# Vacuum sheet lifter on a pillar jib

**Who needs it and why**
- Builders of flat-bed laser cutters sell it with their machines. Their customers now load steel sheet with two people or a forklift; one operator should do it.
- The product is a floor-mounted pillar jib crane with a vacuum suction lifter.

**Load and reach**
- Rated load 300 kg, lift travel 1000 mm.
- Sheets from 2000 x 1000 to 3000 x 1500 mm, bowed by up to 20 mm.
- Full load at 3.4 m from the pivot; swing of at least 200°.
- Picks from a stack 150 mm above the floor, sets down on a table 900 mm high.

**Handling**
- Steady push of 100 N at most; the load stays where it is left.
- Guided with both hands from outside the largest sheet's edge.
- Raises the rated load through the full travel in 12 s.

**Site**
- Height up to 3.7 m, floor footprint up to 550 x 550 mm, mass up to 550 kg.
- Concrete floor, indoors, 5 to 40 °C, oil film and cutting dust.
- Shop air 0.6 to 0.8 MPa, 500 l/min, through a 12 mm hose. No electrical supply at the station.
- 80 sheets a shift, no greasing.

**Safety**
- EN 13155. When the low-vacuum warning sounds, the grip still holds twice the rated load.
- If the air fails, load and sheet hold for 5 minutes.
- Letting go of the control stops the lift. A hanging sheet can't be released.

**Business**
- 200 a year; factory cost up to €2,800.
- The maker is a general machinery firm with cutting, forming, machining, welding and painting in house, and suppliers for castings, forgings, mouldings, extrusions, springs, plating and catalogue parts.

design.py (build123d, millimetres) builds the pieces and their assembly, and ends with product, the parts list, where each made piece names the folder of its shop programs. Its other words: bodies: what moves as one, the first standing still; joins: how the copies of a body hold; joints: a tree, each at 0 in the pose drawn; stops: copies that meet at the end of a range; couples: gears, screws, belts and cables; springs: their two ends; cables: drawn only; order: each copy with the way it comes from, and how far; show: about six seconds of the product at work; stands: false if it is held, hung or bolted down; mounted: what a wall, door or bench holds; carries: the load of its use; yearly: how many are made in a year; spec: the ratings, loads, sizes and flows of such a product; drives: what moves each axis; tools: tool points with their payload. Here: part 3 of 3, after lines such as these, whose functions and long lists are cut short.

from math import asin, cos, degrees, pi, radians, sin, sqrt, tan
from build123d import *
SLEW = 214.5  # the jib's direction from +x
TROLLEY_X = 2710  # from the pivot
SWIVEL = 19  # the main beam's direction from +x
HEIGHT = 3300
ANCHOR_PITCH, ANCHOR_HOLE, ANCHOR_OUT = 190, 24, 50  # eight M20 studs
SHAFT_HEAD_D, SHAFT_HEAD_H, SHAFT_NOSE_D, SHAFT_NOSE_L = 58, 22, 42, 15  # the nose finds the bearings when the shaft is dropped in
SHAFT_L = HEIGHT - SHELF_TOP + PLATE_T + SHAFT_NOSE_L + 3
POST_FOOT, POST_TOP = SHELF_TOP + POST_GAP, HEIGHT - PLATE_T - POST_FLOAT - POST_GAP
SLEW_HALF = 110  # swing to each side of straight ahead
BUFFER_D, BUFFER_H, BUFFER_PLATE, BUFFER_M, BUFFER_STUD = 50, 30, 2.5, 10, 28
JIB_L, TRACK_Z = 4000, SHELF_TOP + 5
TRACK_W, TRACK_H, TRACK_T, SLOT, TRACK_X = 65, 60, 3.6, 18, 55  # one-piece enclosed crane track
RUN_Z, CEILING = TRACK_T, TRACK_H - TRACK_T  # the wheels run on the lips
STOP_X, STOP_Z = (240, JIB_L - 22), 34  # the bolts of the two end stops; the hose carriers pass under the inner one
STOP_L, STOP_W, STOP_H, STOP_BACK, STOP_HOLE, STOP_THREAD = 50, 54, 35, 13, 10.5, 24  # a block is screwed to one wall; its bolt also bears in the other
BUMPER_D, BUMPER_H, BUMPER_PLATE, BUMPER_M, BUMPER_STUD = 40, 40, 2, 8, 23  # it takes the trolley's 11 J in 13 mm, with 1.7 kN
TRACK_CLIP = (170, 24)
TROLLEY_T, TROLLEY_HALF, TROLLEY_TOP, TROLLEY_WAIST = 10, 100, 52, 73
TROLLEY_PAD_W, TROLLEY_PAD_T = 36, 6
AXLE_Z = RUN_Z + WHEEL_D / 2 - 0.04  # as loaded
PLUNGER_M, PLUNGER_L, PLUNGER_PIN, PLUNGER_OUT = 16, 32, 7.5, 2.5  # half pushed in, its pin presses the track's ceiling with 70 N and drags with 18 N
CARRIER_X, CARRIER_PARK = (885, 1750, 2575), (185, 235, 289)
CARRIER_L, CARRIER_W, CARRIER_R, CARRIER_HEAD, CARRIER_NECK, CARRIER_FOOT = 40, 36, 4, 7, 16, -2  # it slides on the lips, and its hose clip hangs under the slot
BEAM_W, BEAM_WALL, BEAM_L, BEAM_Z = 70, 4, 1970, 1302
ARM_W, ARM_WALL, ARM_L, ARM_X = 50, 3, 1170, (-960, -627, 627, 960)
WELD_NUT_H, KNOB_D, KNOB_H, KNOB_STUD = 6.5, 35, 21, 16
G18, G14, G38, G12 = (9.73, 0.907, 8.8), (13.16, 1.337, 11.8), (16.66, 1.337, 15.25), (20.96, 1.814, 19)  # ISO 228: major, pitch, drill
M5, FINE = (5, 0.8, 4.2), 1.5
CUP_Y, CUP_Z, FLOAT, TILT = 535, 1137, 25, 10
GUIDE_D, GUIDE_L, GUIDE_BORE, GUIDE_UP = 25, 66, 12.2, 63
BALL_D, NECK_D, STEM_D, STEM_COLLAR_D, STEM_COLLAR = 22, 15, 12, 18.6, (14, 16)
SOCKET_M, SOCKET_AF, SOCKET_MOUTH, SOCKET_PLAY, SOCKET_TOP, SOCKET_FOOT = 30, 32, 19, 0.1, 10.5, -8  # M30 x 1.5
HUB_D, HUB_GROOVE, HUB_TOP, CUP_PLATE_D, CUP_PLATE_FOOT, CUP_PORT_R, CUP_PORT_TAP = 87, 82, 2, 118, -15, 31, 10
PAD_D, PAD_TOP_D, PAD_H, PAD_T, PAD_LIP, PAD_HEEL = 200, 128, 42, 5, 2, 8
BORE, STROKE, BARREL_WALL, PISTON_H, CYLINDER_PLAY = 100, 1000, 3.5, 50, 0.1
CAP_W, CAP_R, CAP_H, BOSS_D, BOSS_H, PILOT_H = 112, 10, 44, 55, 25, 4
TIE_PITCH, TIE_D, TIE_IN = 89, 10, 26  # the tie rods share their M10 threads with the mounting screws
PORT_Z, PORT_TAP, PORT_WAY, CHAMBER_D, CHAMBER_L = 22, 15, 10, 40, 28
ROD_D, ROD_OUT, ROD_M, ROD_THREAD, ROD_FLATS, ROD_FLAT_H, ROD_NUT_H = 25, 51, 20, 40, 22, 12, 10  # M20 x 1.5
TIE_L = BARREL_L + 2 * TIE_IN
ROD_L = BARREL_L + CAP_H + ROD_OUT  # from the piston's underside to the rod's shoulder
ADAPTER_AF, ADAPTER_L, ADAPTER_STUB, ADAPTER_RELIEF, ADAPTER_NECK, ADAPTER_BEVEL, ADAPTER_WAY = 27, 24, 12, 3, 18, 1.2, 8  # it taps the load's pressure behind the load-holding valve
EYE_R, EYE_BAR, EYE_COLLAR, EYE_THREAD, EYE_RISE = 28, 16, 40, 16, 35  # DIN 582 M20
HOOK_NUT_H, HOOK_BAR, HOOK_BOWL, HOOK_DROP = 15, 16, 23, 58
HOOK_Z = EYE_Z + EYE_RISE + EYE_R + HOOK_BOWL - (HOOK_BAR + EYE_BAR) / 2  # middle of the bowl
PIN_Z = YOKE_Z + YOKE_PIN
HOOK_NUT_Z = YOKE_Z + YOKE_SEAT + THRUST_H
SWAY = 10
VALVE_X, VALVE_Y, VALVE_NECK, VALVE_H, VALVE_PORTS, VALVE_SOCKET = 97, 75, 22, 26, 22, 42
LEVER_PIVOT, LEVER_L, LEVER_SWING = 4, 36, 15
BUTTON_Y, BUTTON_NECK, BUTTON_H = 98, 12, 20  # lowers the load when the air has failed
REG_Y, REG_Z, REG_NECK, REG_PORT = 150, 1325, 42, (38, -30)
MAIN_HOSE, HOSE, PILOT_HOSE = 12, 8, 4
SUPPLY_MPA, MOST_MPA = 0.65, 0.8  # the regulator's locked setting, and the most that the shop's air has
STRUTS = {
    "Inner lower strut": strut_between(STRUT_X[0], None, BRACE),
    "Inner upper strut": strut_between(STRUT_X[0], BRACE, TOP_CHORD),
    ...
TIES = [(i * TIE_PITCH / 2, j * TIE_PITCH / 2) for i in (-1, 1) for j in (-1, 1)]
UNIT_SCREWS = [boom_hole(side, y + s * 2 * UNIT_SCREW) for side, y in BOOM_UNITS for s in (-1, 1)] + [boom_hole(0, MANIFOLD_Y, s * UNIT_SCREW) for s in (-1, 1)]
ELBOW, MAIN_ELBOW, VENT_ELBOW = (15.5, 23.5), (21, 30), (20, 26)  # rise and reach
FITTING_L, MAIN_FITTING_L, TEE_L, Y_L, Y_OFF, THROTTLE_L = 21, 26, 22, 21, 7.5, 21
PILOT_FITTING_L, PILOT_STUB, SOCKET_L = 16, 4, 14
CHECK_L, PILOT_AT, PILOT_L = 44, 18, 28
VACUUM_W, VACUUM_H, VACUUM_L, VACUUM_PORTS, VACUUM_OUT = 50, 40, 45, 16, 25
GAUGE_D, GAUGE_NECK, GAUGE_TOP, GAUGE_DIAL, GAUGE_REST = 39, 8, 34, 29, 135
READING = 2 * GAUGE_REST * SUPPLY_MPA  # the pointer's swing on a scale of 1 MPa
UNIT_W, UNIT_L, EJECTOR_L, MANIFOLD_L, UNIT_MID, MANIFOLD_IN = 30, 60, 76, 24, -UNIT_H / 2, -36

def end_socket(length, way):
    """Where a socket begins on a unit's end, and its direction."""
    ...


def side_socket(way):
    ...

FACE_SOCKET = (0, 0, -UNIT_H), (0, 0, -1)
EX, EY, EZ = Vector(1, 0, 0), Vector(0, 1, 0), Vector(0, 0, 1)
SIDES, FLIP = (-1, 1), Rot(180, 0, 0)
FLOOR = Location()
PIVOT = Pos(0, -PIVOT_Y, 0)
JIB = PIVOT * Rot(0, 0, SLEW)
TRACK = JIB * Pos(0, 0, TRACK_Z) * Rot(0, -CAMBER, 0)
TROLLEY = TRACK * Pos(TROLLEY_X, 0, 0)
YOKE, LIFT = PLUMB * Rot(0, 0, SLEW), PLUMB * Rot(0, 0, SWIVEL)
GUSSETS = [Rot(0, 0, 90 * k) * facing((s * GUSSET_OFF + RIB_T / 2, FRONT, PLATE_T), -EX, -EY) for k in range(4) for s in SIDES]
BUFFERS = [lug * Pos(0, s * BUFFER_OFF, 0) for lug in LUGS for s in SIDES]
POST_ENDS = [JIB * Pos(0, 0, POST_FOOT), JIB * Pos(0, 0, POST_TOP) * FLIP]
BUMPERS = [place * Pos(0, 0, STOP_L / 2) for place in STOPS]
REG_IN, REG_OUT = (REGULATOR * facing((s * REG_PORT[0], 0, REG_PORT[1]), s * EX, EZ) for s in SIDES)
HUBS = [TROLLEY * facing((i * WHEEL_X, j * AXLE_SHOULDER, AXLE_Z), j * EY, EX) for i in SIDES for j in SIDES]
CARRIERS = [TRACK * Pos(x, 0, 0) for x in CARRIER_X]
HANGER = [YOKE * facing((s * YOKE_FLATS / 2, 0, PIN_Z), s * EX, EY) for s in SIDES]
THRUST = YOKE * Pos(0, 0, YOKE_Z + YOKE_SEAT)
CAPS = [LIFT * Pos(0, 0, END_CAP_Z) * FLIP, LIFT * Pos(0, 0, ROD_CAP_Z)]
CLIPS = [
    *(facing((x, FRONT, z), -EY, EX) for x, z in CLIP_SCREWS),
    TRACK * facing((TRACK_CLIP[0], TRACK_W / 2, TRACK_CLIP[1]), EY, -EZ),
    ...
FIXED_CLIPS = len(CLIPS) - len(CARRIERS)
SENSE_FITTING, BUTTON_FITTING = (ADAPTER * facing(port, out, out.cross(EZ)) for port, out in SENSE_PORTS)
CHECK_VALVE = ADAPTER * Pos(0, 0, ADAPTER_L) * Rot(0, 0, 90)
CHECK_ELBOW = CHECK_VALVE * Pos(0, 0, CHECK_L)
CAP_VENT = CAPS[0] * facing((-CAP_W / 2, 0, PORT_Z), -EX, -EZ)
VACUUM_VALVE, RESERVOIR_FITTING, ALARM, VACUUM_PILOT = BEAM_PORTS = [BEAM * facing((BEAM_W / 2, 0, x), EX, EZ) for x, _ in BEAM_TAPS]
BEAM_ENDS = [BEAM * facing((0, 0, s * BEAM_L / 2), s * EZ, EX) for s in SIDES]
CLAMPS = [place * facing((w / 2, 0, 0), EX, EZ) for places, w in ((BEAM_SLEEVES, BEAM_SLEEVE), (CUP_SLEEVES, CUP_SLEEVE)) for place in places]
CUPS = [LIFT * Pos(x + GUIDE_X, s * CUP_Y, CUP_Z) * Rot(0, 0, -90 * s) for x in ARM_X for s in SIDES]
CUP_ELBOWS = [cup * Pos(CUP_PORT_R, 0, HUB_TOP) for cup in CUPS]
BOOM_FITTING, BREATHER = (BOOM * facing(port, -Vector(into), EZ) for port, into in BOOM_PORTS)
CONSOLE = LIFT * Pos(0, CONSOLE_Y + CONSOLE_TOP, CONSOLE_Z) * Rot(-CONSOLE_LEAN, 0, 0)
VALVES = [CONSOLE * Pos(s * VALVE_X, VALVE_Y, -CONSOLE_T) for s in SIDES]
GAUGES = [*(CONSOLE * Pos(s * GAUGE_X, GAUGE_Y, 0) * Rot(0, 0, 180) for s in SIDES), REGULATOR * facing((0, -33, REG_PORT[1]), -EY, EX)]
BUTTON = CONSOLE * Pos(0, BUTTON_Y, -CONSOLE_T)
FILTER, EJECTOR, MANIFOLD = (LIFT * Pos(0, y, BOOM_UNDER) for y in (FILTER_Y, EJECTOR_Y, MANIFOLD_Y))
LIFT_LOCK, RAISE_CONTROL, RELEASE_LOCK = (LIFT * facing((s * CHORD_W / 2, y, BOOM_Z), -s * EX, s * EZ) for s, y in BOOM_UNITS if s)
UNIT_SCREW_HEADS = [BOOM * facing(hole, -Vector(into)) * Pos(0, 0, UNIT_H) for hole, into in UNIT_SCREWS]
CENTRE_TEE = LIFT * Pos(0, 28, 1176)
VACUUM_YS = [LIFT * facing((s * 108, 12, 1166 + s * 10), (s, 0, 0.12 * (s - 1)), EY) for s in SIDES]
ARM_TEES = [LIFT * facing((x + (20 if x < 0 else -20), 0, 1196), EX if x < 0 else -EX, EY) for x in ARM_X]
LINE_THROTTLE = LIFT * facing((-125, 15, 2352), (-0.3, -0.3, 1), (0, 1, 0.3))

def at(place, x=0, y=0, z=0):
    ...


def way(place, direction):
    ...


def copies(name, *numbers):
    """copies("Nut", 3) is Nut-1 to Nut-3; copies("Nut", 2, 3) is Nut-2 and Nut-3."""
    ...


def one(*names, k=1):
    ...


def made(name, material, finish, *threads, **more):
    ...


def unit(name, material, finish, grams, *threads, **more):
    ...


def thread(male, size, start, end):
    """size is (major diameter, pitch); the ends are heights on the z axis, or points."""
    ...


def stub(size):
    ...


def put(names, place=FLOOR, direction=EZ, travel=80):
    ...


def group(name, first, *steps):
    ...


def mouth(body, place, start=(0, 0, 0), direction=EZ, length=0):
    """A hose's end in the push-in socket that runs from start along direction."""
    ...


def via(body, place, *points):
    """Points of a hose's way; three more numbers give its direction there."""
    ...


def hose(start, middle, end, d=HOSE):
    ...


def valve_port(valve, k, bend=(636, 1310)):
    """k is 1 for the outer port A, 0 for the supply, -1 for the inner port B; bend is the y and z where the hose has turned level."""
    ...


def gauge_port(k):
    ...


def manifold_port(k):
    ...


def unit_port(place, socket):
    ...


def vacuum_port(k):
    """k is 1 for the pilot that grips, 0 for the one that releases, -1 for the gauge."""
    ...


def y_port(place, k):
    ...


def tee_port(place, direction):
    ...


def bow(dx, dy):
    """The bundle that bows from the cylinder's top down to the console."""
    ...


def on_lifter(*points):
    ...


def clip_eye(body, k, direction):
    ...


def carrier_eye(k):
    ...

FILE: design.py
# The hose is clamped on the track, on each carrier, on the trolley and on the rod cap, so each loop keeps its length.
# From track to trolley the loops give 4.2 m, where full reach takes 3.6 m; the coil gives 1.6 m, where full stroke and half a turn of the swivel take 1.45 m.
SUPPLY_WAY = [
    *via("column", FLOOR, (45, -125, 1540)), *clip_eye("column", 0, 1), *via("column", FLOOR, (5, -112, 2100)), *clip_eye("column", 1, 1),
    *via("column", FLOOR, (12, -170, 2590), (-5, -262, 2700)), *clip_eye("jib", 2, -1), *via("jib", TRACK, (500, 34, -12)),
    *carrier_eye(0), *via("carrier 1", TRACK, (1075, 85, -76), (1290, 200, -193), (1335, 165, -263), (1220, 0, -252)),
    *via("carrier 2", TRACK, (1100, -165, -187), (1150, -200, -72), (1405, -85, -20)),
    *carrier_eye(1), *via("carrier 2", TRACK, (1940, 85, -86), (2125, 200, -203), (2175, 165, -278), (2095, 0, -273)),
    *via("carrier 3", TRACK, (2025, -165, -222), (2120, -200, -148), (2355, -85, -54)),
    *carrier_eye(2), *clip_eye("trolley", 3, -1), *via("trolley", TROLLEY, (-16, 27, -27, 1, 1, -0.35), (-2, 60, -42, 0, 1, -0.6), (-22, 98, -115)),
    *via("trolley", TROLLEY, (-130, 115, -198), (-220, 125, -140), (-180, 120, -60), (-100, 122, -58), (-55, 140, -135), (-130, 165, -205), (-210, 170, -145), (-170, 158, -55), (-85, 148, -28), (8, 125, -62), (58, 62, -135)),
    *via("hook", LIFT, (-58, 15, 2605), (-38, 62, 2545)), *clip_eye("spreader", 4, 1), *on_lifter((-35, 88, 2320)), *bow(0, 0),
]
HOSES = [
    hose(mouth("column", REG_OUT, (0, 0, MAIN_ELBOW[0]), EX, MAIN_ELBOW[1]), SUPPLY_WAY, mouth("spreader", MANIFOLD, (MANIFOLD_IN, 0, 0), EZ, 16), MAIN_HOSE),
    hose(manifold_port(-1), on_lifter((-88, 630, 1302)), mouth("spreader", VALVES[0], direction=-EZ, length=VALVE_SOCKET), MAIN_HOSE),
    hose(manifold_port(0), [], gauge_port(0)),
    hose(manifold_port(1), [], valve_port(1, 0)),
    hose(unit_port(MANIFOLD, end_socket(MANIFOLD_L, -1)), [], unit_port(EJECTOR, end_socket(EJECTOR_L, 1))),
    # Raising
    hose(valve_port(0, 1, (626, 1304)), on_lifter((-122, 480, 1325), (-125, 345, 1372)), unit_port(LIFT_LOCK, FACE_SOCKET), MAIN_HOSE),
    hose(unit_port(LIFT_LOCK, end_socket(UNIT_L, 1)), [], unit_port(RAISE_CONTROL, end_socket(UNIT_L, -1)), MAIN_HOSE),
    hose(mouth("spreader", LINE_THROTTLE, direction=-EZ, length=THROTTLE_L), bow(-20, -4)[:-1] + on_lifter((-160, 470, 1505), (-75, 442, 1474)), unit_port(RAISE_CONTROL, side_socket(-1)), MAIN_HOSE),
    hose(mouth("spreader", LINE_THROTTLE, length=THROTTLE_L), [], mouth("spreader", CHECK_ELBOW, (0, 0, MAIN_ELBOW[0]), EX, MAIN_ELBOW[1]), MAIN_HOSE),
    hose(mouth("spreader", BOOM_FITTING, length=FITTING_L), on_lifter((-10, 380, 1530), (10, 220, 1590), (-60, 80, 1610), (-112, 10, 1560)), mouth("spreader", CAP_VENT, (0, 0, VENT_ELBOW[0]), EX, VENT_ELBOW[1])),
    hose(mouth("spreader", VACUUM_PILOT, length=PILOT_FITTING_L), on_lifter((-75, 140, 1318)), unit_port(LIFT_LOCK, end_socket(UNIT_L, -1)), PILOT_HOSE),
    # Lowering
    hose(mouth("spreader", CHECK_VALVE, (0, 0, PILOT_AT), EX, PILOT_L), on_lifter((-86, 42, 2330)) + bow(-16, 20) + on_lifter((-88, 530, 1390), (-72, 585, 1340)), valve_port(0, -1)),
    hose(mouth("spreader", SENSE_FITTING, length=PILOT_FITTING_L), on_lifter((-68, 36, 2330)) + bow(8, -20)[:-1] + on_lifter((-110, 440, 1505), (-20, 404, 1462)), unit_port(RELEASE_LOCK, side_socket(1)), PILOT_HOSE),
    hose(mouth("spreader", BUTTON_FITTING, length=PILOT_FITTING_L), on_lifter((-66, 70, 2330)) + bow(-2, 34) + on_lifter((-6, 556, 1438), (34, 566, 1388), (14, 592, 1335), (0, 660, 1306, 0, 1, 0)), unit_port(BUTTON, ((0, 0, -BUTTON_H), -EZ)), PILOT_HOSE),
    # Gripping and releasing
    hose(valve_port(1, 1), on_lifter((105, 420, 1318), (55, 220, 1308)), vacuum_port(1)),
    hose(valve_port(1, -1), on_lifter((78, 590, 1305), (74, 520, 1325), (52, 490, 1372)), unit_port(RELEASE_LOCK, end_socket(UNIT_L, 1))),
    hose(unit_port(RELEASE_LOCK, end_socket(UNIT_L, -1)), on_lifter((38, 270, 1355), (28, 190, 1320)), vacuum_port(0)),
    hose(gauge_port(1), on_lifter((38, 540, 1312), (44, 400, 1296), (15, 215, 1290)), vacuum_port(-1)),
    # Vacuum
    hose(unit_port(EJECTOR, end_socket(EJECTOR_L, -1)), [], unit_port(FILTER, end_socket(UNIT_L, 1)), MAIN_HOSE),
    hose(unit_port(FILTER, end_socket(UNIT_L, -1)), [], mouth("spreader", RESERVOIR_FITTING, length=MAIN_FITTING_L), MAIN_HOSE),
    hose(unit_port(VACUUM_VALVE, ((0, VACUUM_H / 2, VACUUM_OUT), EY)), [], tee_port(CENTRE_TEE, EZ)),
    *[hose(tee_port(CENTRE_TEE, s * EX), [], y_port(place, 0)) for s, place in zip(SIDES, VACUUM_YS)],
    hose(y_port(VACUUM_YS[0], -1), on_lifter((-330, -10, 1112), (-560, -15, 1105), (-790, -5, 1125)), tee_port(ARM_TEES[0], EZ)),
    hose(y_port(VACUUM_YS[0], 1), on_lifter((-225, 18, 1145), (-330, 14, 1188), (-470, 5, 1212)), tee_port(ARM_TEES[1], EZ)),
    hose(y_port(VACUUM_YS[1], 1), on_lifter((220, 18, 1172), (370, 12, 1138), (500, 5, 1160)), tee_port(ARM_TEES[2], EZ)),
    hose(y_port(VACUUM_YS[1], -1), on_lifter((220, 0, 1166), (380, -12, 1130), (640, -12, 1145), (820, -5, 1185)), tee_port(ARM_TEES[3], EZ)),
    *[hose(tee_port(ARM_TEES[k // 2], SIDES[k % 2] * EX), via("spreader", CUPS[k], (330, 25 * SIDES[k % 2], 64), (190, 10 * SIDES[k % 2], 58)), mouth(f"cup {k + 1}", CUP_ELBOWS[k], (0, 0, ELBOW[0]), EX, ELBOW[1])) for k in range(len(CUPS))],
]

S235, S355, C45, FREE_CUTTING, ALUMINIUM = "mild steel S235", "structural steel S355", "steel C45", "free-cutting steel 11SMnPb30", "aluminium 6061-T6"
ORANGE, GREY, ZINC, BLACK = "#c8401e paint", "#b4b4b8 paint", "zinc steel", "black plastic"
M8, M10, M16, M20 = (8, 1.25), (10, 1.5), (16, 2), (20, 2.5)
CUP_NUMBERS, WHEEL_NUMBERS, CARRIER_NUMBERS = range(1, len(CUPS) + 1), range(1, len(HUBS) + 1), range(1, len(CARRIERS) + 1)
PIVOT_BEARING = "maintenance-free spherical plain bearing GE 50 UK 2RS, 50 x 75 x 35, PTFE-lined"
CYLINDER = "ISO 15552 tie-rod air cylinder 100 x 1000, rod 25 with M20 x 1.5, G1/2 ports, adjustable cushioning, 10 bar"
REGULATOR_NAME, KNOB_NAME = f"air filter-regulator G1/2 with key-locked knob, 5 micron, locked at {10 * SUPPLY_MPA:g} bar", "star knob 35, M8x16 stud"
BUFFER_NAME, BUMPER_NAME = "rubber stop buffer 50 x 30, one stud M10 x 28", "rubber stop buffer 40 x 40, one stud M8 x 23, 130 N/mm"
CLIP_NAME, PLUNGER_NAME = "P-clip 12 mm, band 12 wide, rubber-lined steel, M5", "spring plunger M16 x 32, acetal pin, 5 mm stroke, 45 to 98 N"
LIFT_VALVE = "hand lever valve 5/3, exhaust centre, spring-centred, 1300 l/min, 12 mm push-in ports, 8 mm at B, with silencers, 10 bar"
GRIP_VALVE = "hand lever valve 5/3, exhaust centre, spring-centred, pull-to-unlock lever, 8 mm push-in ports, with silencers, 10 bar"
LOWERING_VALVE = "push-button bleed valve 2/2, normally closed, spring return, M12 panel neck, 4 mm push-in port, 10 bar"
PRESSURE_GAUGE, VACUUM_GAUGE = "back-entry pressure gauge 40, 0 to 10 bar, G1/8", "back-entry pressure gauge 40, vacuum -1 to 0 bar, G1/8"
ELBOW_NAME = "push-in elbow G1/4, 8 mm tube, 10 bar"
HOOK_SEAT = HOOK_NUT_Z - HOOK_Z
GAUGE_PARTS = [one(f"{name} gauge stem", f"{name} gauge case", f"{name} dial", f"{name} pointer", k=k) for name, k in (("Pressure", 1), ("Vacuum", 1), ("Pressure", 2))]
POINTERS = {"supply pointer": (-READING, 2 * GAUGE_REST - READING), "vacuum pointer": (-2 * GAUGE_REST, 0), "regulator pointer": (-READING, 2 * GAUGE_REST - READING)}
TRUSS = ["Top chord", "Brace", *STRUTS]
CYLINDER_PARTS = [*one("Barrel", "End cap", "Rod cap"), *copies("Tie rod", 4)]
CAP_THREADS = [thread(False, G12, (-CAP_W / 2, 0, PORT_Z), (PORT_TAP - CAP_W / 2, 0, PORT_Z)), *(thread(False, M10, (x, y, CAP_H), (x, y, 0)) for x, y in TIES)]

PIECES = {
    **{k: v for name in ("Base plate", "Gusset", "Shelf cheek", "Stop lug", "Root rib", "Chord shoe", "Shoe cover", "Tip lug", *TRUSS) for k, v in made(name, S235, ORANGE).items()},

    **{k: v for name in ("Column", "Shelf", "Cap plate", "Root post", "Bearing housing", "Box beam") for k, v in made(name, S355, ORANGE).items()},
    **{k: v for name in ("Main beam", "Bulkhead", "Cross arm", "Cup sleeve", "Stem guide", "Boom", "Handle") for k, v in made(name, S235, GREY).items()},
    **{k: v for name in ("Beam sleeve", "Saddle", "Console", "Console cheek") for k, v in made(name, S355, GREY).items()},
    **made("Pivot shaft", C45, "blackened steel"),
    **{k: v for name in ("Regulator bracket", "Hose tab", "End plate", "Trolley pad", "Drag boss") for k, v in made(name, S235, "black paint").items()},
    **{k: v for name in ("Keeper", "Tip plate", "Stop block") for k, v in made(name, S235, ZINC).items()},
    **made("Trolley plate", S355, "black paint"),
    **made("Hanger bush", S355, "black paint"),
    **made("Axle", C45, "blackened steel"),
    **made("Wheel", C45, "blackened steel"),
    **made("Hose carrier", "acetal (POM)", "white plastic"),
    **made("Yoke", C45, "#9c1820 paint"),
    **made("Thrust ring", C45, "ground steel"),
    **made("Port adapter", "brass C360", "nickel", thread(True, G12, -ADAPTER_RELIEF, -ADAPTER_STUB)),
    **made("Stem", FREE_CUTTING, ZINC),
    **made("Cup spring", "stainless steel 304", "stainless steel"),
    **made("Ball socket", "brass C360", "nickel", thread(True, (SOCKET_M, FINE), HUB_TOP - 2.5, SOCKET_FOOT)),
    **made("Cup plate", ALUMINIUM, "aluminium", thread(False, (SOCKET_M, FINE), HUB_TOP, SOCKET_FOOT - 0.5)),
    **made("Cup pad", "rubber NBR", "#2f6fb5 rubber"),
    **made("Cup rest", "rubber NBR", "#2f6fb5 rubber"),
    "Anchor stud": unit("bonded anchor stud M20, its end above the floor", "bolt steel 23MnB4", ZINC, 120, thread(True, M20, 0, ANCHOR_OUT)),  # it goes on 250 mm into the foundation, which holds it against its nut
    "Anchor washer": {"bought": "ISO7089 M20"},
    "Anchor nut": {"bought": "ISO4032 M20"},
    "Buffer stud": unit(BUFFER_NAME, S235, ZINC, 55, thread(True, M10, 0, -BUFFER_STUD)),
    "Slew buffer": unit(BUFFER_NAME, "rubber NBR", "black rubber", 62),
    "Pivot bearing inner ring": unit(PIVOT_BEARING, "bearing steel 100Cr6", "chrome", 230),
    "Pivot bearing outer ring": unit(PIVOT_BEARING, "bearing steel 100Cr6", "blackened steel", 300),
    "Keeper screw": {"bought": "ISO4017 M10x20"},
    "Box plug": {"bought": "ISO4017 M12x16", "finish": ZINC},
    "Track": unit("cold-rolled enclosed crane track 65 x 60 x 3.6, slot 18, for 500 kg, cut to length and drilled", S355, ORANGE, 22600, thread(False, M5, (TRACK_CLIP[0], TRACK_W / 2, TRACK_CLIP[1]), (TRACK_CLIP[0], TRACK_W / 2 - TRACK_T, TRACK_CLIP[1]))),
    "Bracket screw": {"bought": "ISO4762 M6x12"},
    "Regulator": unit(REGULATOR_NAME, "aluminium A380", "#c8c8cc paint", 520, thread(True, (REG_NECK, FINE), 0, 14), thread(True, (12, 1), 14, 40), thread(False, (38, FINE), -90, -82), *[thread(False, G12, (s * REG_PORT[0], 0, REG_PORT[1]), (s * (REG_PORT[0] - 12), 0, REG_PORT[1])) for s in SIDES], thread(False, G18, (0, -33, REG_PORT[1]), (0, -22, REG_PORT[1]))),
    "Regulator knob": unit(REGULATOR_NAME, "acetal (POM)", BLACK, 60, thread(False, (12, 1), 14, 44)),
    "Regulator bowl": unit(REGULATOR_NAME, "PC", "#e8dcd4 plastic", 50, thread(True, (38, FINE), -90, -82)),
    "Regulator nut": unit("round panel nut M42 x 1.5", "acetal (POM)", BLACK, 8, thread(False, (REG_NECK, FINE), 0, 8)),
    "Shut-off valve": unit("manual lockable hand slide valve, G1/2, 12 mm push-in inlet, 10 bar", ALUMINIUM, "black paint", 45, stub(G12)),
    "Supply elbow": unit("push-in elbow G1/2, 12 mm tube, 10 bar", "brass C360", BLACK, 55, stub(G12)),
    "Hose clip": unit(CLIP_NAME, "galvanised steel DX51D", ZINC, 5.9),
    "Clip liner": unit(CLIP_NAME, "rubber EPDM", "black rubber", 1.3, flexible=True),
    "Clip screw": {"bought": "ISO4762 M5x8"},
    "Tip bolt": {"bought": "ISO4017 M8x20"},
    "Stop bolt": {"bought": "ISO4017 M10x70", "finish": ZINC},
    "Track buffer stud": unit(BUMPER_NAME, S235, ZINC, 28, thread(True, M8, 0, -BUMPER_STUD)),
    "Track buffer": unit(BUMPER_NAME, "rubber NBR", "black rubber", 55),
    "Carrier screw": {"bought": "ISO4762 M5x12"},
    "Drag plunger": unit(PLUNGER_NAME, FREE_CUTTING, "blackened steel", 34, thread(True, M16, 0, -PLUNGER_L)),
    "Drag pin": unit(PLUNGER_NAME, "acetal (POM)", "white plastic", 0.7),
    "Wheel bearing inner ring": {"bought": "BEARING 6001"},
    "Wheel bearing outer ring": {"bought": "BEARING 6001"},
    "Axle circlip": unit("shaft circlip DIN 471 12 x 1, groove 11.5 x 1.1", "spring steel", "blackened steel", 0.5, flexible=True),
    "Wheel circlip": unit("bore circlip DIN 472 28 x 1.2, groove 29.4 x 1.3", "spring steel", "blackened steel", 1.8, flexible=True),
    "Roller washer": {"bought": "ISO7089 M5"},
    "Guide roller": {"bought": "BEARING 625"},
    "Roller screw": {"bought": "ISO7380 M5x16"},
    "Hanger bolt": {"bought": "ISO4762 M12x80"},
    "Hanger washer": {"bought": "ISO7089 M12"},
    "Hanger nut": {"bought": "ISO7040 M12"},
    "Thrust washer": unit("PTFE-lined thrust washer 18 x 32 x 1.5, steel-backed", S235, "bronze", 6),
    "Hook": unit("forged shank hook, grade 80, 500 kg, shank 17 with M16", "alloy steel 42CrMo4", "#5a2028 paint", 310, thread(True, M16, HOOK_SEAT - 1, HOOK_SEAT + HOOK_NUT_H + 2)),
    "Hook latch": unit("spring clip safety latch for a 500 kg hook", "stainless spring steel 301", "stainless steel", 4.5, flexible=True),
    "Hook nut": unit("cross-drilled hook nut M16", C45, ZINC, 34, thread(False, M16, 0, HOOK_NUT_H)),
    "Spring pin": unit("slotted spring pin ISO 8752 4 x 24, heavy duty", "spring steel", "blackened steel", 1.5),
    "Eye nut": unit("lifting eye nut DIN 582 M20 x 1.5, 1200 kg", C45, ZINC, 360, thread(False, (ROD_M, FINE), 0, EYE_THREAD)),
    "Rod lock nut": {"bought": "ISO4035 M20x1.5"},
    "Barrel": unit(CYLINDER, "aluminium 6063-T6", "anodised aluminium", 3230),
    "End cap": unit(CYLINDER, "aluminium A380", "black paint", 1350, *CAP_THREADS),
    "Rod cap": unit(CYLINDER, "aluminium A380", "black paint", 1500, *CAP_THREADS),
    "Tie rod": unit(CYLINDER, C45, ZINC, 680, thread(True, M10, 0, TIE_IN + 4), thread(True, M10, TIE_L - TIE_IN - 4, TIE_L)),
    "Piston rod": unit(CYLINDER, C45, "chrome", 5400, thread(True, (ROD_M, FINE), ROD_L, ROD_L + ROD_THREAD)),
    "Tab screw": {"bought": "ISO4762 M10x16"},
    "Pilot fitting": unit("push-in pneumatic fitting M5, 4 mm tube, straight, 10 bar", "brass C360", "nickel", 6, thread(True, M5, 0, -PILOT_STUB)),
    "Load-holding valve": unit("pilot-operated check valve G3/8, inlet G1/4, 8 mm pilot, 10 bar", "brass C360", "dark grey paint", 150, stub(G38), thread(False, G14, CHECK_L, CHECK_L - 9)),
    "Lift elbow": unit("push-in elbow G1/4, 12 mm tube, 10 bar", "brass C360", BLACK, 38, stub(G14)),
    "Vent elbow": unit("push-in elbow G1/2, 8 mm tube, 10 bar", "brass C360", BLACK, 45, stub(G12)),
    "Line throttle": unit("push-in in-line connector with one-way flow control, 12 mm tube, 1100 l/min in its free way, 10 bar", "PBT-GF30", BLACK, 45),
    "Saddle screw": {"bought": "ISO4762 M10x20"},
    "End plate screw": {"bought": "ISO7380 M6x10"},
    "Arm stop screw": {"bought": "ISO4762 M6x8"},
    "Arm plug": unit("tube end plug for tube 50 x 50 x 3", "HDPE", BLACK, 15),
    "Boom fitting": unit("push-in pneumatic fitting G1/4, 8 mm tube, straight, 10 bar", "brass C360", "nickel", 23, stub(G14)),
    "Reservoir fitting": unit("push-in pneumatic fitting G1/4, 12 mm tube, straight, 10 bar", "brass C360", "nickel", 40, stub(G14)),
    "Breather": unit("sintered breather filter G1/4", "sintered bronze", "bronze", 17, stub(G14)),
    "Weld nut": unit("hexagon weld nut DIN 929 M8", S235, GREY, 6, thread(False, M8, 0, WELD_NUT_H)),
    "Knob": unit(KNOB_NAME, "PA6-GF30", BLACK, 12),
    "Knob stud": unit(KNOB_NAME, FREE_CUTTING, ZINC, 14, thread(True, M8, 0, -KNOB_STUD)),
    "Stem nut": {"bought": "ISO4035 M12"},
    "Cup elbow": unit(ELBOW_NAME, "brass C360", "nickel", 22, stub(G14)),
    "Tee": unit("push-in tee, 8 mm tube, 10 bar and vacuum", "PBT-GF30", BLACK, 12),  # tees, Y pieces and the line throttle hang in their hoses
    "Y piece": unit("push-in Y connector, 8 mm tube, 10 bar and vacuum", "PBT-GF30", BLACK, 12),
    "Lift valve": unit(LIFT_VALVE, ALUMINIUM, "dark grey paint", 210, thread(True, (VALVE_NECK, 1), 0, 12)),
    "Lift lever": unit(LIFT_VALVE, S235, BLACK, 20),
    "Grip valve": unit(GRIP_VALVE, ALUMINIUM, "dark grey paint", 210, thread(True, (VALVE_NECK, 1), 0, 12)),
    "Grip lever": unit(GRIP_VALVE, S235, BLACK, 20),
    "Valve nut": unit("hex lock nut M22x1, 27 across flats, 4 high", "brass C360", "black paint", 8, thread(False, (VALVE_NECK, 1), 0, 4)),
    "Pressure gauge stem": unit(PRESSURE_GAUGE, "brass C360", "brass", 23, thread(True, G18, 0, -8)),
    "Pressure gauge case": unit(PRESSURE_GAUGE, S235, "black paint", 47),
    "Pressure dial": unit(PRESSURE_GAUGE, ALUMINIUM, "white paint", 1.5),
    "Pressure pointer": unit(PRESSURE_GAUGE, ALUMINIUM, "black paint", 0.15),
    "Vacuum gauge stem": unit(VACUUM_GAUGE, "brass C360", "brass", 23, thread(True, G18, 0, -8)),
    "Vacuum gauge case": unit(VACUUM_GAUGE, S235, "black paint", 47),
    "Vacuum dial": unit(VACUUM_GAUGE, ALUMINIUM, "white paint", 1.5),
    "Vacuum pointer": unit(VACUUM_GAUGE, ALUMINIUM, "black paint", 0.15),
    "Gauge fitting": unit("push-in fitting G1/8 female, 8 mm tube, 10 bar", "brass C360", "nickel", 20, thread(False, G18, 0, 10)),
    "Vacuum filter": unit("vacuum filter 30 micron, 12 mm push-in ports", "PBT-GF30", BLACK, 60),
    "Ejector": unit("vacuum ejector, nozzle 2.5 mm, 215 l/min, -85 kPa, with non-return valve, pneumatic air-saving control and silencer", ALUMINIUM, "anodised aluminium", 190),
    "Manifold": unit("push-in air manifold, 12 mm inlet, one 12 mm and three 8 mm outlets, 10 bar", "PBT-GF30", BLACK, 70),
    "Vacuum valve": unit("vacuum valve 3/2, bistable, two air pilots, G1/4 inlet, 8 mm push-in ports, gauge port, vent filter", ALUMINIUM, "anodised aluminium", 220, stub(G14)),
    "Vacuum alarm": unit("self-contained low-vacuum alarm G1/4, 95 dB above -45 kPa, with its own battery", "ABS", BLACK, 130, stub(G14)),
    "Lift interlock": unit("vacuum-operated valve 3/2, normally closed, opens at -55 kPa, 1300 l/min, 12 mm push-in ports, 4 mm pilot, 10 bar", ALUMINIUM, "anodised aluminium", 130),
    "Raise control": unit("pressure-compensated one-way flow control valve, 0.3 bar drop, 12 mm push-in ports, 10 bar", ALUMINIUM, "anodised aluminium", 130),
    "Release interlock": unit("adjustable pressure sequence valve 3/2, normally open, shuts at 0.5 bar on its pilot, 8 mm push-in ports, 4 mm pilot, 10 bar", ALUMINIUM, "anodised aluminium", 130),
    "Lowering valve": unit(LOWERING_VALVE, "brass C360", "nickel", 45, thread(True, (BUTTON_NECK, 1), 0, 9)),
    "Lowering button": unit(LOWERING_VALVE, "acetal (POM)", "red plastic", 1.5),
    "Button nut": unit("thin panel nut M12x1, hexagon 17, 4 thick, brass", "brass C360", "nickel", 4.5, thread(False, (BUTTON_NECK, 1), 0, 4)),
    "Unit screw": {"bought": "ISO4762 M4x30"},
}

BODIES = {
    "column": ["Base plate-1"],
    "jib": [*one("Root post", "Box beam", "Box plug", "Root rib", "Track", "Tip plate", *TRUSS), *copies("Chord shoe", 4), *copies("Tip bolt", 4), *one("Hose clip", "Clip liner", "Clip screw", k=3),
            *(c for name in ("Bearing housing", "Pivot bearing outer ring", "Shoe cover", "Tip lug", "Stop block", "Stop bolt", "Track buffer stud", "Track buffer") for c in copies(name, 2))],
    **{f"carrier {k}": [*one("Hose carrier", "Carrier screw", k=k), *one("Hose clip", "Clip liner", k=FIXED_CLIPS + k)] for k in CARRIER_NUMBERS},
    "trolley": [*one("Trolley plate", "Hanger bush", "Drag boss", "Drag plunger", "Drag pin"), *one("Hose clip", "Clip liner", "Clip screw", k=4), *copies("Wheel bearing inner ring", 4), *copies("Axle circlip", 4),
                *(c for name in ("Trolley pad", "Axle", "Roller washer", "Guide roller", "Roller screw") for c in copies(name, 2))],
    **{f"wheel {k}": one("Wheel", "Wheel bearing outer ring", "Wheel circlip", k=k) for k in WHEEL_NUMBERS},
    "yoke": [*one("Yoke", "Hanger bolt", "Hanger nut", "Thrust washer"), *copies("Hanger washer", 2)],
    "hook": one("Hook", "Hook latch", "Hook nut", "Spring pin", "Thrust ring"),
    "rod": one("Eye nut", "Rod lock nut", "Piston rod"),
    "spreader": [*CYLINDER_PARTS, *one("Hose tab", "Tab screw", "Port adapter", "Load-holding valve", "Lift elbow", "Vent elbow", "Line throttle", "Saddle", "Main beam", "Boom", "Console", "Handle", "Lift valve", "Grip valve"),
                 *GAUGE_PARTS[0][:3], *GAUGE_PARTS[1][:3], *one("Vacuum filter", "Ejector", "Manifold", "Reservoir fitting", "Boom fitting", "Breather"), *one("Hose clip", "Clip liner", "Clip screw", k=5),
                 *one("Vacuum valve", "Vacuum alarm", "Lift interlock", "Raise control", "Release interlock", "Lowering valve", "Lowering button", "Button nut"),
                 *copies("Pilot fitting", 3), *(c for name in ("Bulkhead", "End plate", "Console cheek", "Valve nut", "Gauge fitting") for c in copies(name, 2)),
                 *(c for name in ("Saddle screw", "End plate screw", "Cross arm") for c in copies(name, 4)),
                 *(c for name in ("Arm plug", "Arm stop screw", "Cup sleeve", "Stem guide", "Cup spring") for c in copies(name, 8)),
                 *(c for name in ("Weld nut", "Knob", "Knob stud") for c in copies(name, len(CLAMPS))),
                 *copies("Beam sleeve", 6), *copies("Unit screw", len(UNIT_SCREWS)), *copies("Tee", 5), *copies("Y piece", 2)],
    **{f"stem {k}": [f"Stem-{k}", *copies("Stem nut", 2 * k - 1, 2 * k)] for k in CUP_NUMBERS},
    **{f"cup {k}": one("Ball socket", "Cup plate", "Cup pad", "Cup rest", "Cup elbow", k=k) for k in CUP_NUMBERS},
    "lift lever": ["Lift lever-1"],
    "grip lever": ["Grip lever-1"],
    **{name: parts[3:] for name, parts in zip(POINTERS, GAUGE_PARTS)},
}


def joined(kind, piece, *others):
    return [[piece, other, kind] for other in others]


# All welds are MAG. Shelf and cap plate are welded on a dummy shaft; the track is stitched to the box beam along both shoulders, 50 in every 150; the bulkheads are welded airtight and dressed flush.
# Thread locker goes on the eye nut, the drag plunger, the stop bolts, the saddle, roller and end stop screws and the ball sockets; thread sealant on all air fittings.
JOINS = [
    *joined("weld", "Column-1", *one("Base plate", "Shelf", "Cap plate"), *copies("Gusset", 8), *copies("Shelf cheek", 2), *copies("Stop lug", 2)),
    *joined("weld", "Base plate-1", *copies("Gusset", 8)),
    *joined("weld", "Shelf-1", *copies("Shelf cheek", 2)),
    *joined("weld", "Root post-1", *copies("Bearing housing", 2), *one("Box beam", "Root rib", "Brace", "Top chord")),
    *joined("weld", "Bearing housing-2", "Top chord-1"),
    *joined("weld", "Box beam-1", *one("Track", "Root rib", "Top chord", "Brace", "Inner lower strut", "Middle lower strut", "Outer strut"), *copies("Chord shoe", 4), *copies("Tip lug", 2)),
    *joined("weld", "Brace-1", *one("Inner lower strut", "Middle lower strut", "Inner upper strut", "Middle upper strut"), *copies("Chord shoe", 3, 4)),
    *joined("weld", "Top chord-1", *one("Inner upper strut", "Middle upper strut", "Outer strut"), *copies("Chord shoe", 2)),
    *(j for k in (1, 2) for j in joined("weld", f"Shoe cover-{k}", *copies("Chord shoe", 2 * k - 1, 2 * k))),
    *([f"Bearing housing-{k}", f"Pivot bearing outer ring-{k}", "glue"] for k in (1, 2)),
    *joined("weld", "Trolley plate-1", *one("Hanger bush", "Drag boss"), *copies("Trolley pad", 2)),
    *joined("press", "Trolley plate-1", *copies("Axle", 2)),
    *(j for k in WHEEL_NUMBERS for j in (*joined("press", f"Wheel-{k}", f"Wheel bearing outer ring-{k}"), *joined("snap", f"Wheel-{k}", f"Wheel circlip-{k}"), *joined("snap", f"Axle-{(k + 1) // 2}", f"Axle circlip-{k}"))),
    *joined("press", "Hook-1", "Spring pin-1", "Thrust ring-1"),
    *joined("clamp", "Hook latch-1", "Hook-1"),
    *([case, dial, "glue"] for _, case, dial, _ in GAUGE_PARTS),  # a gauge comes with its dial fixed, behind a window that is left off
    *joined("weld", "Saddle-1", *copies("Beam sleeve", 2), "Boom-1"),
    *joined("weld", "Console-1", *copies("Console cheek", 2), "Boom-1", "Handle-1"),
    *joined("weld", "Main beam-1", *copies("Bulkhead", 2)),
    *([f"Beam sleeve-{k}", f"Weld nut-{k}", "weld"] for k in range(1, 7)),
    *([f"Beam sleeve-{k + 2}", f"Cross arm-{k}", "weld"] for k in range(1, 5)),
    *([f"Cross arm-{(k + 1) // 2}", f"Arm plug-{k}", "press"] for k in CUP_NUMBERS),
    *(j for k in CUP_NUMBERS for j in joined("weld", f"Cup sleeve-{k}", f"Stem guide-{k}", f"Weld nut-{k + 6}")),
    *([f"Cup plate-{k}", f"Cup pad-{k}", "snap"] for k in CUP_NUMBERS),
    *([f"Cup plate-{k}", f"Cup rest-{k}", "glue"] for k in CUP_NUMBERS),
]

SLEW_RANGE = [270 + s * SLEW_HALF - SLEW for s in SIDES]
TRAVEL_RANGE = [x - s * (STOP_BACK + STOP_L / 2 + BUMPER_H + TROLLEY_PAD_T + TROLLEY_HALF) - TROLLEY_X for s, x in zip(SIDES, STOP_X)]
SQUARE_ON = SLEW - 90 - SWIVEL  # the beam across the jib, the console outward: so the spreader passes the column
ALONG_TRACK = way(TRACK, EX)
JOINTS = [
    {"name": "slew", "type": "hinge", "on": "column", "moves": "jib", "at": at(PIVOT, z=POST_FOOT), "axis": [0, 0, 1], "range": SLEW_RANGE, "holds_by": "hand"},
    {"name": "travel", "type": "slide", "on": "jib", "moves": "trolley", "at": at(TROLLEY, z=AXLE_Z), "axis": ALONG_TRACK, "range": TRAVEL_RANGE, "after": {"swivel": SQUARE_ON}, "holds_by": one("Drag pin", "Track")},
    {"name": "sway", "type": "hinge", "on": "trolley", "moves": "yoke", "at": at(YOKE, z=PIN_Z), "axis": way(YOKE, EX), "range": [-SWAY, SWAY], "slack": True},
    {"name": "swivel", "type": "hinge", "on": "yoke", "moves": "hook", "at": at(THRUST), "axis": [0, 0, 1], "holds_by": "hand"},  # the thrust ring turns all round; the hose allows half a turn each way
    {"name": "eye", "type": "ball", "on": "hook", "moves": "rod", "at": at(LIFT, z=HOOK_Z - HOOK_BOWL + HOOK_BAR / 2), "axis": [0, 0, 1], "range": [-SWAY, SWAY], "slack": True},
    {"name": "lift", "type": "slide", "on": "rod", "moves": "spreader", "at": at(CAPS[1]), "axis": [0, 0, 1], "range": [-STROKE, 0], "holds_by": one("Piston rod", "Barrel")},  # by the air that the load-holding valve shuts in
    *({"name": f"float {k}", "type": "slide", "on": "spreader", "moves": f"stem {k}", "at": at(cup, z=GUIDE_UP), "axis": [0, 0, 1], "range": [0, FLOAT]} for k, cup in enumerate(CUPS, 1)),
    *({"name": f"cup {k}", "type": "ball", "on": f"stem {k}", "moves": f"cup {k}", "at": at(cup), "axis": [0, 0, 1], "range": [-TILT, TILT], "holds_by": "load"} for k, cup in enumerate(CUPS, 1)),
    *({"name": f"wheel {k}", "type": "hinge", "on": "trolley", "moves": f"wheel {k}", "at": at(hub), "axis": way(JIB, EY)} for k, hub in enumerate(HUBS, 1)),
    *({"name": f"carrier {k}", "type": "slide", "on": "jib", "moves": f"carrier {k}", "at": at(place, z=RUN_Z), "axis": ALONG_TRACK} for k, place in enumerate(CARRIERS, 1)),
    # Both levers spring back to their middles, inside their valves
    *({"name": f"{name.lower()} lever", "type": "hinge", "on": "spreader", "moves": f"{name.lower()} lever", "at": at(place, z=LEVER_PIVOT), "axis": way(LIFT, EX), "range": [-LEVER_SWING, LEVER_SWING], "holds_by": one(f"{name} valve", f"{name} lever")} for name, place in zip(("Lift", "Grip"), VALVES)),
    *({"name": name, "type": "hinge", "on": body, "moves": name, "at": at(place, z=GAUGE_TOP), "axis": way(place, -EZ), "range": list(POINTERS[name]), "holds_by": "load"} for name, place, body in zip(POINTERS, GAUGES, ("spreader", "spreader", "column"))),
]


def arm_steps(n):
    """An arm is welded to its sleeve, slid onto the beam and locked; its two cups follow."""
    steps = [group(f"arm {n}", f"Cross arm-{n}", put(f"Beam sleeve-{n + 2}"), put(f"Weld nut-{n + 2}", CLAMPS[n + 1], travel=20))]
    for s, k in zip(SIDES, (2 * n - 1, 2 * n)):
        steps.append(group(f"cup {k}", f"Cup plate-{k}", put(f"Cup rest-{k}", FLOOR, -EZ, 30), put(f"Cup pad-{k}"), put(f"Stem-{k}"), put(f"Ball socket-{k}", travel=160), put(f"Cup elbow-{k}", travel=30), put(f"Cup spring-{k}", travel=140)))
        steps.append(group(f"cup mount {k}", f"Cup sleeve-{k}", put(f"Stem guide-{k}", LIFT, -EX, 20), put(f"Weld nut-{k + 6}", LIFT, EX, 20), put(f"@cup {k}", FLOOR, -EZ, 100), put(f"Stem nut-{2 * k - 1}", travel=30), put(f"Stem nut-{2 * k}", travel=30)))
    steps.append(put(f"@arm {n}", LIFT, EX if ARM_X[n - 1] > 0 else -EX, BEAM_L / 2 - abs(ARM_X[n - 1]) + 60))
    steps.append(put(one("Knob", "Knob stud", k=n + 2), LIFT, -EY, 30))
    for s, k in zip(SIDES, (2 * n - 1, 2 * n)):
        steps += [put(f"@cup mount {k}", LIFT, s * EY, 160), put(one("Knob", "Knob stud", k=k + 6), LIFT, EX, 30), put(f"Arm stop screw-{k}", travel=20), put(f"Arm plug-{k}", LIFT, s * EY, 30)]
    return steps


def wheel_steps(k):
    hub = HUBS[k - 1]
    return [group(f"wheel {k}", f"Wheel-{k}", put(one("Wheel bearing outer ring", "Wheel bearing inner ring", k=k), hub, travel=20), put(f"Wheel circlip-{k}", hub, travel=10)), put(f"@wheel {k}", hub, travel=25), put(f"Axle circlip-{k}", hub, travel=10)]


def clip_steps(k, screw):
    return [put(one("Hose clip", "Clip liner", k=k), CLIPS[k - 1], travel=20), put(screw, CLIPS[k - 1], travel=25)]


def carrier_steps(k):
    return [put(f"Hose carrier-{k}", TRACK, EX, JIB_L - CARRIER_X[k - 1] + CARRIER_L), *clip_steps(FIXED_CLIPS + k, f"Carrier screw-{k}")]


def stop_steps(k):
    return [group(f"stop {k}", f"Stop block-{k}", put(one("Track buffer stud", "Track buffer", k=k), BUMPERS[k - 1], travel=40)), put(f"@stop {k}", TRACK, EX, JIB_L - STOP_X[k - 1] + 2 * STOP_L), put(f"Stop bolt-{k}", TRACK, EY, 90)]


ORDER = [
    {"put": ["Base plate-1"]}, put("Column-1"), *(put(f"Gusset-{k}", place, EX + EY, 60) for k, place in enumerate(GUSSETS, 1)),
    put("Shelf-1", FLOOR, -EY), put(copies("Shelf cheek", 2), FLOOR, -EY - EZ), put(copies("Stop lug", 2), FLOOR, -EY), put("Cap plate-1"),
    put(copies("Anchor stud", 8), travel=60), *(put(copy, travel=60) for name in ("Anchor washer", "Anchor nut") for copy in copies(name, 8)),
    *(put(one("Buffer stud", "Slew buffer", k=k), place, travel=40) for k, place in enumerate(BUFFERS, 1)),
    group("jib", "Root post-1", *(put(f"Bearing housing-{k}", end, -EZ) for k, end in enumerate(POST_ENDS, 1)), put("Box beam-1", TRACK, EX), put("Track-1", TRACK, -EZ), put(copies("Tip lug", 2), TRACK, EX), put("Root rib-1", TRACK, EY),
          put(one("Inner lower strut", "Middle lower strut", "Outer strut")), put("Brace-1", TRACK, EY), put(one("Inner upper strut", "Middle upper strut")), put("Top chord-1", TRACK, EY),
          *(put(copies("Chord shoe", 4)[i::2], TRACK, s * EY, 30) for i, s in enumerate(SIDES)), put(copies("Shoe cover", 2), TRACK, EX + EZ, 30), put("Box plug-1", TRACK, -EY, 30),
          *(put(one("Pivot bearing outer ring", "Pivot bearing inner ring", k=k), end, -EZ, 50) for k, end in enumerate(POST_ENDS, 1))),
    put("@jib", JIB, EX, 300), put("Pivot shaft-1", travel=SHAFT_L + 20), put("Keeper-1", FLOOR, EY, 30), put(copies("Keeper screw", 2), travel=30),
    *(step for k in CARRIER_NUMBERS for step in carrier_steps(k)),
    *stop_steps(1),
    group("trolley", "Trolley plate-1", put("Hanger bush-1", TRACK, -EZ, 30), put("Drag boss-1", TRACK, EZ, 40), *(put(f"Trolley pad-{k}", TRACK, s * EX, 20) for k, s in enumerate(SIDES, 1)),
          put(copies("Axle", 2), TRACK, EY, 40), *(step for k in WHEEL_NUMBERS for step in wheel_steps(k)), put(one("Drag plunger", "Drag pin"), TRACK, EZ, 40),
          *(put(copies(name, 2), TRACK, -EZ, 25) for name in ("Roller washer", "Guide roller", "Roller screw"))),
    put("@trolley", TRACK, EX, JIB_L - TROLLEY_X + TROLLEY_HALF + 20), *stop_steps(2), put("Tip plate-1", TRACK, EX, 30), put(copies("Tip bolt", 4), TRACK, EX, 30),
    group("swivel", "Hook-1", {"put": ["Eye nut-1"], "turn": {"at": at(LIFT, z=HOOK_Z), "axis": way(LIFT, -EY), "angle": 130}, "from": way(LIFT, EX + EZ), "travel": 80}, put("Hook latch-1", LIFT, EX, 30), put("Yoke-1", travel=70),
          put("Thrust washer-1", travel=70), put("Thrust ring-1", travel=70), put("Hook nut-1", travel=60), put("Spring pin-1", LIFT, EY, 40)),
    put("@swivel", FLOOR, -EZ, 60), put("Hanger washer-1", HANGER[0], travel=20), put("Hanger bolt-1", HANGER[0], travel=90), put("Hanger washer-2", HANGER[1], travel=30), put("Hanger nut-1", HANGER[1], travel=30),
    group("cylinder", [*CYLINDER_PARTS, "Piston rod-1"], put(one("Port adapter", "Vent elbow"), LIFT, -EX, 20), put("Pilot fitting-1", SENSE_FITTING, travel=20), put("Pilot fitting-3", BUTTON_FITTING, travel=20), put("Load-holding valve-1", LIFT, -EX, 20), put("Lift elbow-1", LIFT, -EX, 20),
          put("Hose tab-1", travel=40), put("Tab screw-1", travel=30), put("Rod lock nut-1", travel=40)),
    group("beam", "Main beam-1", *(put(f"Bulkhead-{k}", end, travel=20) for k, end in enumerate(BEAM_ENDS, 1))),
    group("console", "Console-1", *(put(f"Console cheek-{k}", LIFT, s * EX, 20) for k, s in enumerate(SIDES, 1)), put("Handle-1", LIFT, EY, 20)),
    group("lifter", "Saddle-1", put(copies("Beam sleeve", 2), FLOOR, -EZ), put(copies("Weld nut", 2), LIFT, -EY, 20), put("Boom-1", LIFT, EY), put("@console", LIFT, EY),
          put("@cylinder", travel=120), put(copies("Saddle screw", 4), FLOOR, -EZ, 40), put("@beam", LIFT, EX, BEAM_L / 2 + 200), *(put(one("Knob", "Knob stud", k=k), LIFT, -EY, 30) for k in (1, 2)),
          *(put(copy, place, travel=20) for copy, place in zip((*one("Vacuum valve", "Reservoir fitting", "Vacuum alarm"), "Pilot fitting-2", *one("Boom fitting", "Breather")), (*BEAM_PORTS, BOOM_FITTING, BREATHER))),
          *(step for n in (2, 1, 3, 4) for step in arm_steps(n)),
          *(put(names, end, travel=20) for k, end in enumerate(BEAM_ENDS, 1) for names in (f"End plate-{k}", copies("End plate screw", 2 * k - 1, 2 * k))),
          put(one("Lowering valve", "Lowering button"), CONSOLE, -EZ, 60), put("Button nut-1", CONSOLE, travel=20),
          *(put(one(f"{name} valve", f"{name} lever"), CONSOLE, -EZ, 110) for name in ("Lift", "Grip")), put(copies("Valve nut", 2), CONSOLE, travel=60),
          *(put(parts, CONSOLE, travel=20) for parts in GAUGE_PARTS[:2]), put(copies("Gauge fitting", 2), CONSOLE, -EZ, 110),
          put(one("Vacuum filter", "Ejector", "Manifold"), FLOOR, -EZ, 40), put(one("Lift interlock", "Raise control"), LIFT, -EX, 40), put("Release interlock-1", LIFT, EX, 40),
          *(put(f"Unit screw-{k}", place, travel=40) for k, place in enumerate(UNIT_SCREW_HEADS, 1))),
    put("@lifter", FLOOR, -EZ, 40),
    put("Regulator bracket-1", FLOOR, -EY, 30), put(copies("Bracket screw", 2), FLOOR, -EY, 20), put(one("Regulator", "Regulator knob", "Regulator bowl"), FLOOR, -EZ, 90), put("Regulator nut-1"),
    put("Shut-off valve-1", REG_IN, travel=20), put("Supply elbow-1", REG_OUT, travel=20), put(GAUGE_PARTS[2], FLOOR, -EY, 20),
    *(step for k in range(1, FIXED_CLIPS + 1) for step in clip_steps(k, f"Clip screw-{k}")),
    put([*copies("Tee", 5), *copies("Y piece", 2)], FLOOR, -EZ, 60), put("Line throttle-1", LIFT, -EX, 60),
]


def floats(travel):
    return {f"float {k}": travel for k in CUP_NUMBERS}


PAYLOAD = 300
LIFT_AREA = pi / 4 * (BORE**2 - ROD_D**2)
product = {
    "name": "Pillar jib vacuum sheet lifter, 300 kg, eight cups",
    "yearly": 200,
    "pieces": PIECES,
    "bodies": BODIES,
    "joins": JOINS,
    "joints": JOINTS,
    "stops": [
        *({"joint": "slew", "at": end, "between": ["Box beam-1", f"Slew buffer-{2 * k}"]} for k, end in enumerate(SLEW_RANGE, 1)),
        *({"joint": "travel", "at": end, "between": [f"Trolley pad-{k}", f"Track buffer-{k}"]} for k, end in enumerate(TRAVEL_RANGE, 1)),
        {"joint": "lift", "at": 0, "between": ["Piston rod-1", "End cap-1"]},
        {"joint": "lift", "at": -STROKE, "between": ["Piston rod-1", "Rod cap-1"]},
        *({"joint": f"float {k}", "at": end, "between": [piece, f"Stem guide-{k}"]} for k in CUP_NUMBERS for end, piece in ((0, f"Stem nut-{2 * k - 1}"), (FLOAT, f"Stem-{k}"))),
    ],
    "couples": [
        *({"follows": f"wheel {k}", "drive": "travel", "friction": True, "between": ["Track-1", f"Wheel-{k}"]} for k in WHEEL_NUMBERS),
        # The hose tows each carrier out once its loop is taut, and the trolley pushes them back, not in a fixed ratio
        *({"follows": f"carrier {k}", "drive": "travel", "ratio": round((park - x) / TRAVEL_RANGE[0], 3), "cable": True} for k, (x, park) in enumerate(zip(CARRIER_X, CARRIER_PARK), 1)),
    ],
    "springs": [{"copy": f"Cup spring-{k}", "from": [f"stem {k}", at(cup, z=STEM_COLLAR[1])], "to": ["spreader", at(cup, z=GUIDE_UP)]} for k, cup in enumerate(CUPS, 1)],
    # Rated load and lifter weigh 3.7 kN; they rise at 100 mm/s, the empty lifter at 170. The locked regulator limits the pull to 490 kg on the 500 kg hook. The brake is the load-holding valve.
    "drives": [{"joint": "lift", "by": ["Piston rod-1", "Barrel-1"], "rated": round(SUPPLY_MPA * LIFT_AREA), "peak": round(SUPPLY_MPA * LIFT_AREA), "speed": 100, "brake": True}],
    "tools": [{"on": "Main beam-1", "at": at(LIFT, z=CUP_Z - PAD_H), "payload_kg": PAYLOAD}],
    # There is no electric rail; the vacuum alarm is shut in its case with its own battery.
    # Shop air, 0.6 to 0.8 MPa and 500 l/min, passes the shut-off valve and the filter-regulator, locked at 0.65 MPa; the 12 mm hose takes it to the manifold. Full speed at the rated load takes 0.7 MPa from the shop.
    # Manifold: lift valve by 12 mm hose; grip valve, ejector and supply gauge, each by 8 mm hose.
    # Lift valve A raises, all by 12 mm hose: lift interlock (open while the reservoir holds -55 kPa; shut, it vents the line), raise control, line throttle (free this way), load-holding valve, port adapter, rod side.
    # Lift valve B lowers: it pilots the load-holding valve, and the lifter sinks by its weight, at 130 mm/s set by the line throttle.
    # Let go, the lift valve vents A and B, and the load-holding valve shuts; so it also does if a hose bursts or the air fails.
    # The lower cap gets no pressure, so the rod never pushes the eye up out of the hook; it breathes through its elbow, the boom and the breather.
    # Two 4 mm lines leave the port adapter, each through its own small hole: one to the pilot of the release interlock, one to the lowering button, which so can't bleed what the interlock reads. Without any supply the button lets the load down at 35 mm/s.
    # Grip valve A sets the vacuum valve: cups to reservoir. B, after pulling the lever's knob, resets it through the release interlock: cups to atmosphere. With no signal it stays as it is.
    # The release interlock passes B only below 0.05 MPa on the rod side (the empty lifter takes 0.10), so a sheet is let go only once it lies and the lifter has sunk into its cup springs.
    # Vacuum: ejector (runs by itself between -70 and -80 kPa; its non-return valve holds without air), filter, main beam (7 l, with the alarm and the lift interlock's pilot), vacuum valve (with the gauge on the cups' side),
    # centre tee, two Y pieces, four tees, eight cups, which hold 12 kN at -60 kPa. The alarm sounds at -45 kPa, where they still hold three times the rated load.
    "cables": HOSES,
    "order": ORDER,
    "show": [
        {"move": {"lift lever": LEVER_SWING}, "seconds": 0.1},
        {"move": {"lift": -STROKE}, "seconds": 1.1},
        {"move": {"lift lever": 0, "grip lever": -LEVER_SWING, **floats(15)}, "seconds": 0.3},
        {"move": {"lift lever": -LEVER_SWING, "grip lever": 0, **floats(0)}, "seconds": 0.2},
        {"move": {"lift": 0}, "seconds": 1.1},
        {"move": {"lift lever": 0, "slew": 112, "travel": 600, "swivel": -90}, "seconds": 2},
        {"move": {"lift lever": LEVER_SWING, "lift": -250}, "seconds": 0.5},
        {"move": {"lift": -265, **floats(15)}, "seconds": 0.4},  # the sheet lies on the table, and the cylinder vents until the cup springs give
        {"move": {"lift lever": 0, "grip lever": LEVER_SWING}, "seconds": 0.2},
        {"move": {"lift lever": -LEVER_SWING, "grip lever": 0, "lift": -100, **floats(0)}, "seconds": 0.5},
        {"move": {"lift lever": 0}, "seconds": 0.1},
    ],
    "carries": [{"on": copies("Cup plate", 8), "newtons": round(9.81 * PAYLOAD)}],
    "stands": False,
    "mounted": ["Base plate-1", *copies("Anchor stud", 8)],
    "spec": {
        "grams": 460000,
        "size": [None, None, HEIGHT + SHAFT_HEAD_H],
        "loads": [{"in": "Barrel-1", "bar": 10 * MOST_MPA}],
        "flows": [
            {"of": "air", "bar": 10 * MOST_MPA, "in": at(CHECK_ELBOW, MAIN_ELBOW[1] - 2, 0, MAIN_ELBOW[0]), "out": at(CAPS[1], BORE / 3, 0, -STROKE / 2), "bore": 5},
            {"of": "air", "bar": 10 * MOST_MPA, "in": at(CAP_VENT, VENT_ELBOW[1] - 2, 0, VENT_ELBOW[0]), "out": at(CAPS[0], z=CHAMBER_L - 4), "bore": 5},
            {"of": "air", "bar": -0.8, "in": at(VACUUM_VALVE, 0, VACUUM_H / 2 + SOCKET_L - 2, VACUUM_OUT), "out": at(RESERVOIR_FITTING, z=MAIN_FITTING_L - 2), "bore": 5},
            {"of": "air", "bar": -0.8, "in": at(CUPS[0], CUP_PORT_R, 0, CUP_PLATE_FOOT + 2), "out": at(CUP_ELBOWS[0], ELBOW[1] - 2, 0, ELBOW[0]), "bore": 5},
        ],
    },
}
